Data centre and control room operators need a removable panel for a raised access floor. People, trolleys and equipment racks stand on it. Technicians lift it to reach cables, pipes and the pressurised air space below, while the racks keep running and the neighbouring panels stay in place. The panel must drain static charge to the earthed supports, shed no dust and keep its edges sound through repeated lifting.

The supports exist already. They stand on a 600 mm grid, with conductive heads 90 mm square and padded stringers 20 mm wide along the grid lines. Upright ribs on the heads, 2 mm thick and up to 8 mm high, stand in the joints between panels. Technicians use a lifter with two suction cups of about 120 mm.

This is a middle-priced product. The maker cuts, faces and edges flat boards. It cannot press or cast board, and must start from a board that it stocks.

| Need | Target or limit |
|---|---|
| Yearly volume | 300,000 |
| Module and height | 600 × 600 mm; 30 mm ± 0.5 |
| Joint at the walking face, panels centred | 0.5 mm at most |
| Working load on a 25 mm square, anywhere | 3,560 N, sag 2.5 mm at most |
| Breaking load | 9 kN at least |
| Mass | 20 kg at most |
| Flatness | 0.75 mm |
| Resistance to earth | 1 to 1,000 megohms |
| Air pressure below | 50 Pa, panel stays seated |
| Replacement | Any of four quarter turns; lifted flat or tilted |
| Climate | 5 to 40 °C, dry indoors |

**Design reasoning**

**What the opening and the load ask for**

The height is fixed at 30 mm, so I can't buy stiffness with depth. The worst place for the load is the middle of an edge, where only half the panel helps and the stringer is narrow. The 3,560 N asked for is the 800 lb grade.

Plenum pressure is a small load: 50 Pa × 0.36 m² = 18 N. Weight alone can hold the panel down, so it needs no screws and keeps the same outline in all four quarter turns.

**A board that can't carry the pull by itself**

A pressed steel shell with a cast filling would be strong, but it needs forming dies and a casting line, which lie outside this maker's trade. A flat board with bonded faces suits the shop. The question is what goes under the board.

With no bottom sheet, the board could grow from 27 to 27.9 mm. Stiffness goes with the cube of thickness, so that gains only 10%. Instead I spend the 0.9 mm on a 0.8 mm galvanised steel sheet and a 0.1 mm glue line. Taking 3 GPa for the board and 210 GPa for steel, the second moment per millimetre of width rises from 27³/12 = 1,640 to about 5,200 mm³. That is roughly three times the stiffness, and the steel takes much of the tension.

This holds only if the glue doesn't slip. The steel therefore gets a rigid two-part polyurethane with a shear modulus of 50 MPa or more. An elastic glue would leave more of the pull in the board. The covering does no such work, so an elastic glue serves there.

For the core I weigh two boards. Fibre-reinforced calcium sulphate, at 1,500 kg/m³, doesn't burn and is stiffer. MDF is lighter and runs on the same sanding and cutting line, but it is combustible and sags more. In a data centre that is a fire hazard, under running racks and over live cables. The core is therefore calcium sulphate, which makes the panel 7.1 kg heavier. The shop doesn't stock it yet, and has to before production can start.

**Sides that clear the ribs and let the panel tilt**

Neighbours 599.8 mm wide on a 600 mm grid leave an opening of 600.2 mm. A panel with upright sides, 599.8 wide and 30 high, has a diagonal of √(599.8² + 30²) = 600.55 mm. It would jam when tilted.

So the sides draw in toward the foot. The ribs settle the angle. At 8 mm above the supports, a 2° slope leaves a joint of only 1.3 mm, too narrow for a 2 mm rib. At 3° the joint is 2.1 mm there, but two trims extruded 0.1 mm over size, face to face, would leave 1.9 mm. So the sides slope at 3.1°, which opens the joint to 2.18 mm, and the finishing pass sizes the sloped faces too.

A slope running right to the top would make neighbours touch along a sharp line. I mill 0.2 mm off the top of each edge, which leaves an upright land 3.7 mm high. The widest section of a tilted panel is then √(599.8² + 3.7²) = 599.81 mm, which passes the opening.

**Closing the edges and earthing the top**

Bare board sides would take up damp, shed dust and chip. A lacquer would seal them but give little guard against knocks. I use glued PVC trims, 1.5 mm thick when finished, in a conductive grade. The land cut leaves 1.3 mm at the top. A single finishing pass mills the lands and the sloped faces below them; it sets the width over the lands to 599.8 ± 0.05 mm and holds the slopes to the same band.

The trims run up flush with the walking face, so they cover the edge of the covering as well as the board. At the corners, mitres would need angled saw cuts and leave thin points. Instead, two long trims lap over the ends of two short ones. This costs a second length, but both come from one extruded section.

The covering is 2 mm PVC of a static-dissipative flooring grade. It is smooth and closed for the suction cups, and it can be milled together with the board. Charge crosses its 2 mm edge into the trims and runs down to their feet. The steel laps 1.2 mm under each foot, face to face on conductive glue. Round the panel that makes about 1.2 × 4 × 595 = 2,860 mm². A sheet laid 0.3 mm off centre still laps 0.9 mm.

Folding the steel up round the sides would also earth the top, but it adds bending work and puts metal at the joint. A flat blank is enough. A 0.3 mm bevel round the trims' feet ends where the steel ends, so the cut steel edge sits inside the trims' outer faces.

**Making 300,000 a year**

The board is sawn oversize and sanded to thickness. The covering is die-cut oversize from calendered sheet, glued on and rolled. One angled cut then sizes both, so their sides lie in the same planes. This asks for straight sides with stock all round and no pockets.

The trims are extruded with an even wall of 1.8 mm, of which 0.3 mm is stock for the finishing pass. They are then sawn to length, the long ones with the same stock at each end. The steel is blanked from coil in one stroke. Its 0.5 mm corner radii are more than half the sheet thickness, and its burr faces the glue. The panel needs no catalogue parts.

**Order of assembly**

1. Glue the covering to the core blank and cut the four sloped sides.
2. Turn the panel face down. Glue on the short trims, then the long ones over their ends. Covering and trims stand on one table, which sets them flush.
3. In one clamping, cut the trims' feet flush with the core, mill the sloped faces and the lands to size, and cut the bevel.
4. Glue on the steel, centred between stops, with rigid glue on the core and elastic glue along the feet. Roll it and let it cure flat in the stack.

**Check against the brief**

- **Module and height:** met. The lands measure 599.8 ± 0.05 mm. Core and covering may each vary by 0.1 mm; with 0.05 for the steel and 0.02 for each of two glue lines, the height holds 30 ± 0.29 mm.
- **Joint:** met, 0.15 to 0.25 mm with panels centred.
- **Ribs:** met within the size bands. At the top of the tallest rib, 22 mm below the walking face, the joint is 2 × 22 × tan 3.1° − 0.2 = 2.18 mm. Between the two widest panels it is 2.13 mm, or 2.10 mm if they are also the thinnest, at 29.71 mm, which leaves a 2 mm rib 0.10 mm to spare. Swelling of the board comes off that, and has to be worked out from its supplier's figures. Ribs of that height also keep neighbours from sliding in and closing the opening below 600 mm; lower ones leave more play. The fit is to be tested with the widest panels.
- **Working load and sag:** to be tested. With the softer MDF I estimate 2.4 mm at mid-edge, on stringers at 3,560 N, so calcium sulphate should sag less than that. On heads alone the MDF estimate is 3.1 mm, so this panel shouldn't be laid without stringers.
- **Breaking load:** to be tested on whole panels.
- **Mass:** met, at 17.7 kg. The panel takes 17.7 × 9.81 = 174 N to lift. Over two 120 mm cups, 22,600 mm² together, that asks for 7.7 kPa of suction; their grip on the covering is to be tested.
- **Flatness and climate:** to be tested. Steel on one face only means that the panel bows when the board swells or shrinks. The bow must be calculated before release; if it exceeds 0.75 mm, the core needs a balancing sheet under the covering.
- **Resistance:** to be tested through the finished panel. The path depends on the PVC grades and on every glue along it being conductive.
- **Air pressure:** met, 18 N of lift against 174 N of weight.
- **Replacement:** met between centred neighbours. The outline is the same in four turns, and the panel passes flat or tilted. Low ribs leave this open: at 4 mm high they let neighbours close the opening to 599.6 mm, which jams the panel. The buyer must be asked for the rib heights in use; if all are 4 mm, for example, a slope of 2.6° clears them and keeps the opening at 600 mm.
- **Dust and edges:** all six faces of the core are covered. Edge life under repeated lifting is to be tested.
- **Volume:** the processes suit it, but line capacity is to be tested.
- **Stocked board:** missed. The shop has to find a supplier of calcium sulphate board for 300,000 cores a year and settle the price.
- **Cost:** not costed.

The main weak spot is the supply of the core board. MDF would fit without a change of size, but it mustn't stand in: it burns and comes close to the sag limit.

This holds up release: please don't put the panel into production until the shop has calcium sulphate board in stock.

design.py (build123d, millimetres) builds the pieces and their assembly, and ends with product, the parts list, where each made piece names the folder of its shop programs. Its other words: joins: how the copies of a body hold; order: each copy with the way it comes from, and how far; part_of: the larger machine; carries: the load of its use; yearly: how many are made in a year; spec: the ratings, loads, sizes and flows of such a product; tools: tool points with their payload; tolerances: datums, sizes and fits that matter, by piece.

FILE: design.py
"""Calcium sulphate raised floor panel, 600 x 600 x 30: core, covering, four edge trims and a steel bottom sheet."""
from math import radians, tan

from build123d import *


GRID = 600            # pedestal centres
HEIGHT = 30
JOINT = 0.2           # play between the trims of neighbours
SLOPE = 3.1           # the sides draw in toward the foot, so that the panel clears the ribs, tilts out and leads itself back in
GLUE = 0.1            # each bond line
COVER_T = 2           # thickness
SHEET_T = 0.8         # takes the tension under a load
CORNER_R = 0.5        # die-cut corners
TRIM_T = 1.5          # thickness when finished; extruded 1.8, as the finish pass sizes the sloped faces too
LAND_STOCK = 0.2      # milled off the top of each glued-on trim: the upright land that meets a neighbour
FOOT_BEVEL = 0.3      # round the trims' feet; the steel ends at its toe, inside the trims' faces

SIDE = GRID - JOINT                                  # over the lands
DRAW_IN = tan(radians(SLOPE))
CORE_Z = SHEET_T + GLUE
COVER_Z = HEIGHT - COVER_T
CORE_T = COVER_Z - GLUE - CORE_Z
TRIM_H = HEIGHT - CORE_Z                             # flush with the core's underside and the walking face
LEAN = TRIM_H * DRAW_IN
FOOT_SIDE = SIDE + 2 * LAND_STOCK - 2 * LEAN         # over the trims' feet
CORE_SIDE = FOOT_SIDE - 2 * (TRIM_T + GLUE)          # at its underside
COVER_SIDE = CORE_SIDE + 2 * LEAN                    # at the walking face
SHEET_SIDE = FOOT_SIDE - 2 * FOOT_BEVEL
TRIM_SEAT = CORE_SIDE / 2 + GLUE                     # from the panel's middle to a trim's inner foot

CORE_MATERIAL = "calcium sulphate"  # fibre-reinforced board, 1,500 kg/m3; doesn't burn
COVER_MATERIAL = "PVC"
TRIM_MATERIAL = "PVC"
SHEET_MATERIAL = "galvanised steel DX51D"


def make_core():
    """Solid slab of sanded board; its sloped sides are cut with the covering already on it."""
    with BuildPart() as core:
        with BuildSketch():
            Rectangle(CORE_SIDE, CORE_SIDE)
        extrude(amount=CORE_T)
        draft(core.faces().filter_by(Plane.XY, reverse=True), Plane.XY, -SLOPE)
    return core.part


def make_covering():
    """The walking face; its edges lie in the planes of the core's sides, behind the trims."""
    with BuildPart() as covering:
        with BuildSketch():
            Rectangle(COVER_SIDE, COVER_SIDE)
        extrude(amount=COVER_T)
        draft(covering.faces().filter_by(Plane.XY, reverse=True), Plane.XY.offset(COVER_T), -SLOPE)
    return covering.part


def make_bottom_sheet():
    """Bears on the pedestal heads and stringers; laps under the trims' feet all round, and earths them."""
    with BuildPart() as sheet:
        with BuildSketch():
            RectangleRounded(SHEET_SIDE, SHEET_SIDE, CORNER_R)
        extrude(amount=SHEET_T)
    return sheet.part


def trim_section(foot_z=0):
    """Corners (y, z) of the strip as it leans on the panel; its face toward +y is glued."""
    foot_y = -foot_z * DRAW_IN
    return [(foot_y, foot_z), (-LEAN, TRIM_H), (-LEAN - TRIM_T, TRIM_H), (foot_y - TRIM_T, foot_z)]


def trim(foot_length, bevelled_edges):
    """Strip along x with ends at the sides' slope, the land at its top and the bevel at its foot."""
    with BuildPart() as strip:
        with BuildSketch(Plane.YZ):
            Polygon(*trim_section(), align=None)
        extrude(amount=foot_length / 2, both=True)
        draft(strip.faces().filter_by(Plane.YZ), Plane.XY, -SLOPE)
        with Locations((0, TRIM_SEAT, TRIM_H / 2)):
            Box(SIDE, SIDE, HEIGHT, mode=Mode.INTERSECT)
        foot = strip.faces().sort_by(Axis.Z)[0]
        chamfer(foot.edges().sort_by(Axis.Y)[:bevelled_edges], FOOT_BEVEL)
    return strip.part


def make_short_edge_trim():
    """Ends flush with the core's sides."""
    return trim(CORE_SIDE, bevelled_edges=1)


def make_edge_trim():
    """Laps over the short trims' ends and is glued to them, which closes the corners."""
    return trim(FOOT_SIDE, bevelled_edges=3)


if __name__ == "__main__":
    seat = Pos(0, -TRIM_SEAT, CORE_Z)
    long_trim, short_trim = seat * make_edge_trim(), seat * make_short_edge_trim()
    assembly = Compound(children=[
        Location((0, 0, CORE_Z)) * make_core(),  # Core-1
        Location((0, 0, COVER_Z)) * make_covering(),  # Covering-1
        Location((0, 0, 0)) * make_bottom_sheet(),  # Bottom sheet-1
        *[place * long_trim for place in PolarLocations(0, 2)],  # Edge trim
        *[place * short_trim for place in PolarLocations(0, 2, start_angle=90)],  # Short edge trim
    ])

FACES = ["Covering-1", "Bottom sheet-1"]
LONG_TRIMS = ["Edge trim-1", "Edge trim-2"]
SHORT_TRIMS = ["Short edge trim-1", "Short edge trim-2"]
TRIMS = LONG_TRIMS + SHORT_TRIMS
POINT_LOAD = 3560     # N, the 800 lb grade
LAYER_BAND = 0.1      # plus or minus, on the thickness of core and covering, so that neighbours lie level
SIDE_BAND = 0.05      # plus or minus, over the lands and over the sloped faces, both ways: one finish pass round the banded panel
PALE_GREY = "#cdc6c9"

product = {
    "name": "Calcium sulphate raised floor panel",
    "yearly": 300000,
    "part_of": "raised access floor",
    "pieces": {
        "Core": {"folder": "core", "material": CORE_MATERIAL, "finish": PALE_GREY},
        "Covering": {"folder": "covering", "material": COVER_MATERIAL, "finish": f"{PALE_GREY} plastic"},
        "Bottom sheet": {"folder": "bottom_sheet", "material": SHEET_MATERIAL, "finish": "zinc steel"},
        "Edge trim": {"folder": "edge_trim", "material": TRIM_MATERIAL, "finish": f"{PALE_GREY} plastic"},
        "Short edge trim": {"folder": "short_edge_trim", "material": TRIM_MATERIAL, "finish": f"{PALE_GREY} plastic"},
    },
    # every glue is conductive
    "joins": [["Covering-1", "Core-1", "glue"],  # elastic
              ["Bottom sheet-1", "Core-1", "glue"],  # rigid two-part polyurethane, shear modulus 50 MPa or more, so that the steel takes the pull
              *[[strip, "Core-1", "glue"] for strip in TRIMS],  # hot melt
              *[[face, strip, "glue"] for face in FACES for strip in TRIMS],  # hot melt at the covering's edge, elastic under the feet
              *[[long, short, "glue"] for long in LONG_TRIMS for short in SHORT_TRIMS]],
    "order": [
        {"put": ["Core-1"]},
        {"put": ["Covering-1"], "from": [0, 0, 1], "travel": 60},  # both oversize; then their sides are cut as one
        {"put": ["Short edge trim-1"], "from": [1, 0, 0], "travel": 60},  # face down: trims and covering stand on one table
        {"put": ["Short edge trim-2"], "from": [-1, 0, 0], "travel": 60},
        {"put": ["Edge trim-1"], "from": [0, -1, 0], "travel": 60},
        {"put": ["Edge trim-2"], "from": [0, 1, 0], "travel": 60},  # then the feet are cut flush, and the sloped faces and lands to size
        {"put": ["Bottom sheet-1"], "from": [0, 0, -1], "travel": 60},  # centred on the feet between stops, rolled, and cured flat in the stack
    ],
    "tolerances": {
        "Core": {"datums": [[0, 0, 0]], "features": [{"at": [0, 0, CORE_T], "place": LAYER_BAND}]},
        "Covering": {"datums": [[0, 0, 0]], "features": [{"at": [0, 0, COVER_T], "place": LAYER_BAND}]},
        "Edge trim": {"datums": [[-SIDE / 2, -LEAN - TRIM_T / 2, COVER_Z]],
                      "features": [{"at": [SIDE / 2, -LEAN - TRIM_T / 2, COVER_Z], "place": SIDE_BAND}]},
    },
    "carries": [{"on": ["Covering-1"], "newtons": POINT_LOAD}],
    "spec": {
        "size": [GRID, GRID, HEIGHT],
        "grams": 17700,
        # rests on stringers 20 wide and heads 90 square, whose caps locate its corners by ribs 2 thick in the joints
        "mates": [["Bottom sheet-1", "pedestal grid 600"]],
        "swap": {"pull": [0, 0, 1], "grip": "Covering-1", "tools": True},
        "loads": [{"on": "Covering-1", "newtons": POINT_LOAD, "way": [0, 0, -1], "at": [0, 0, HEIGHT]}],
    },
}
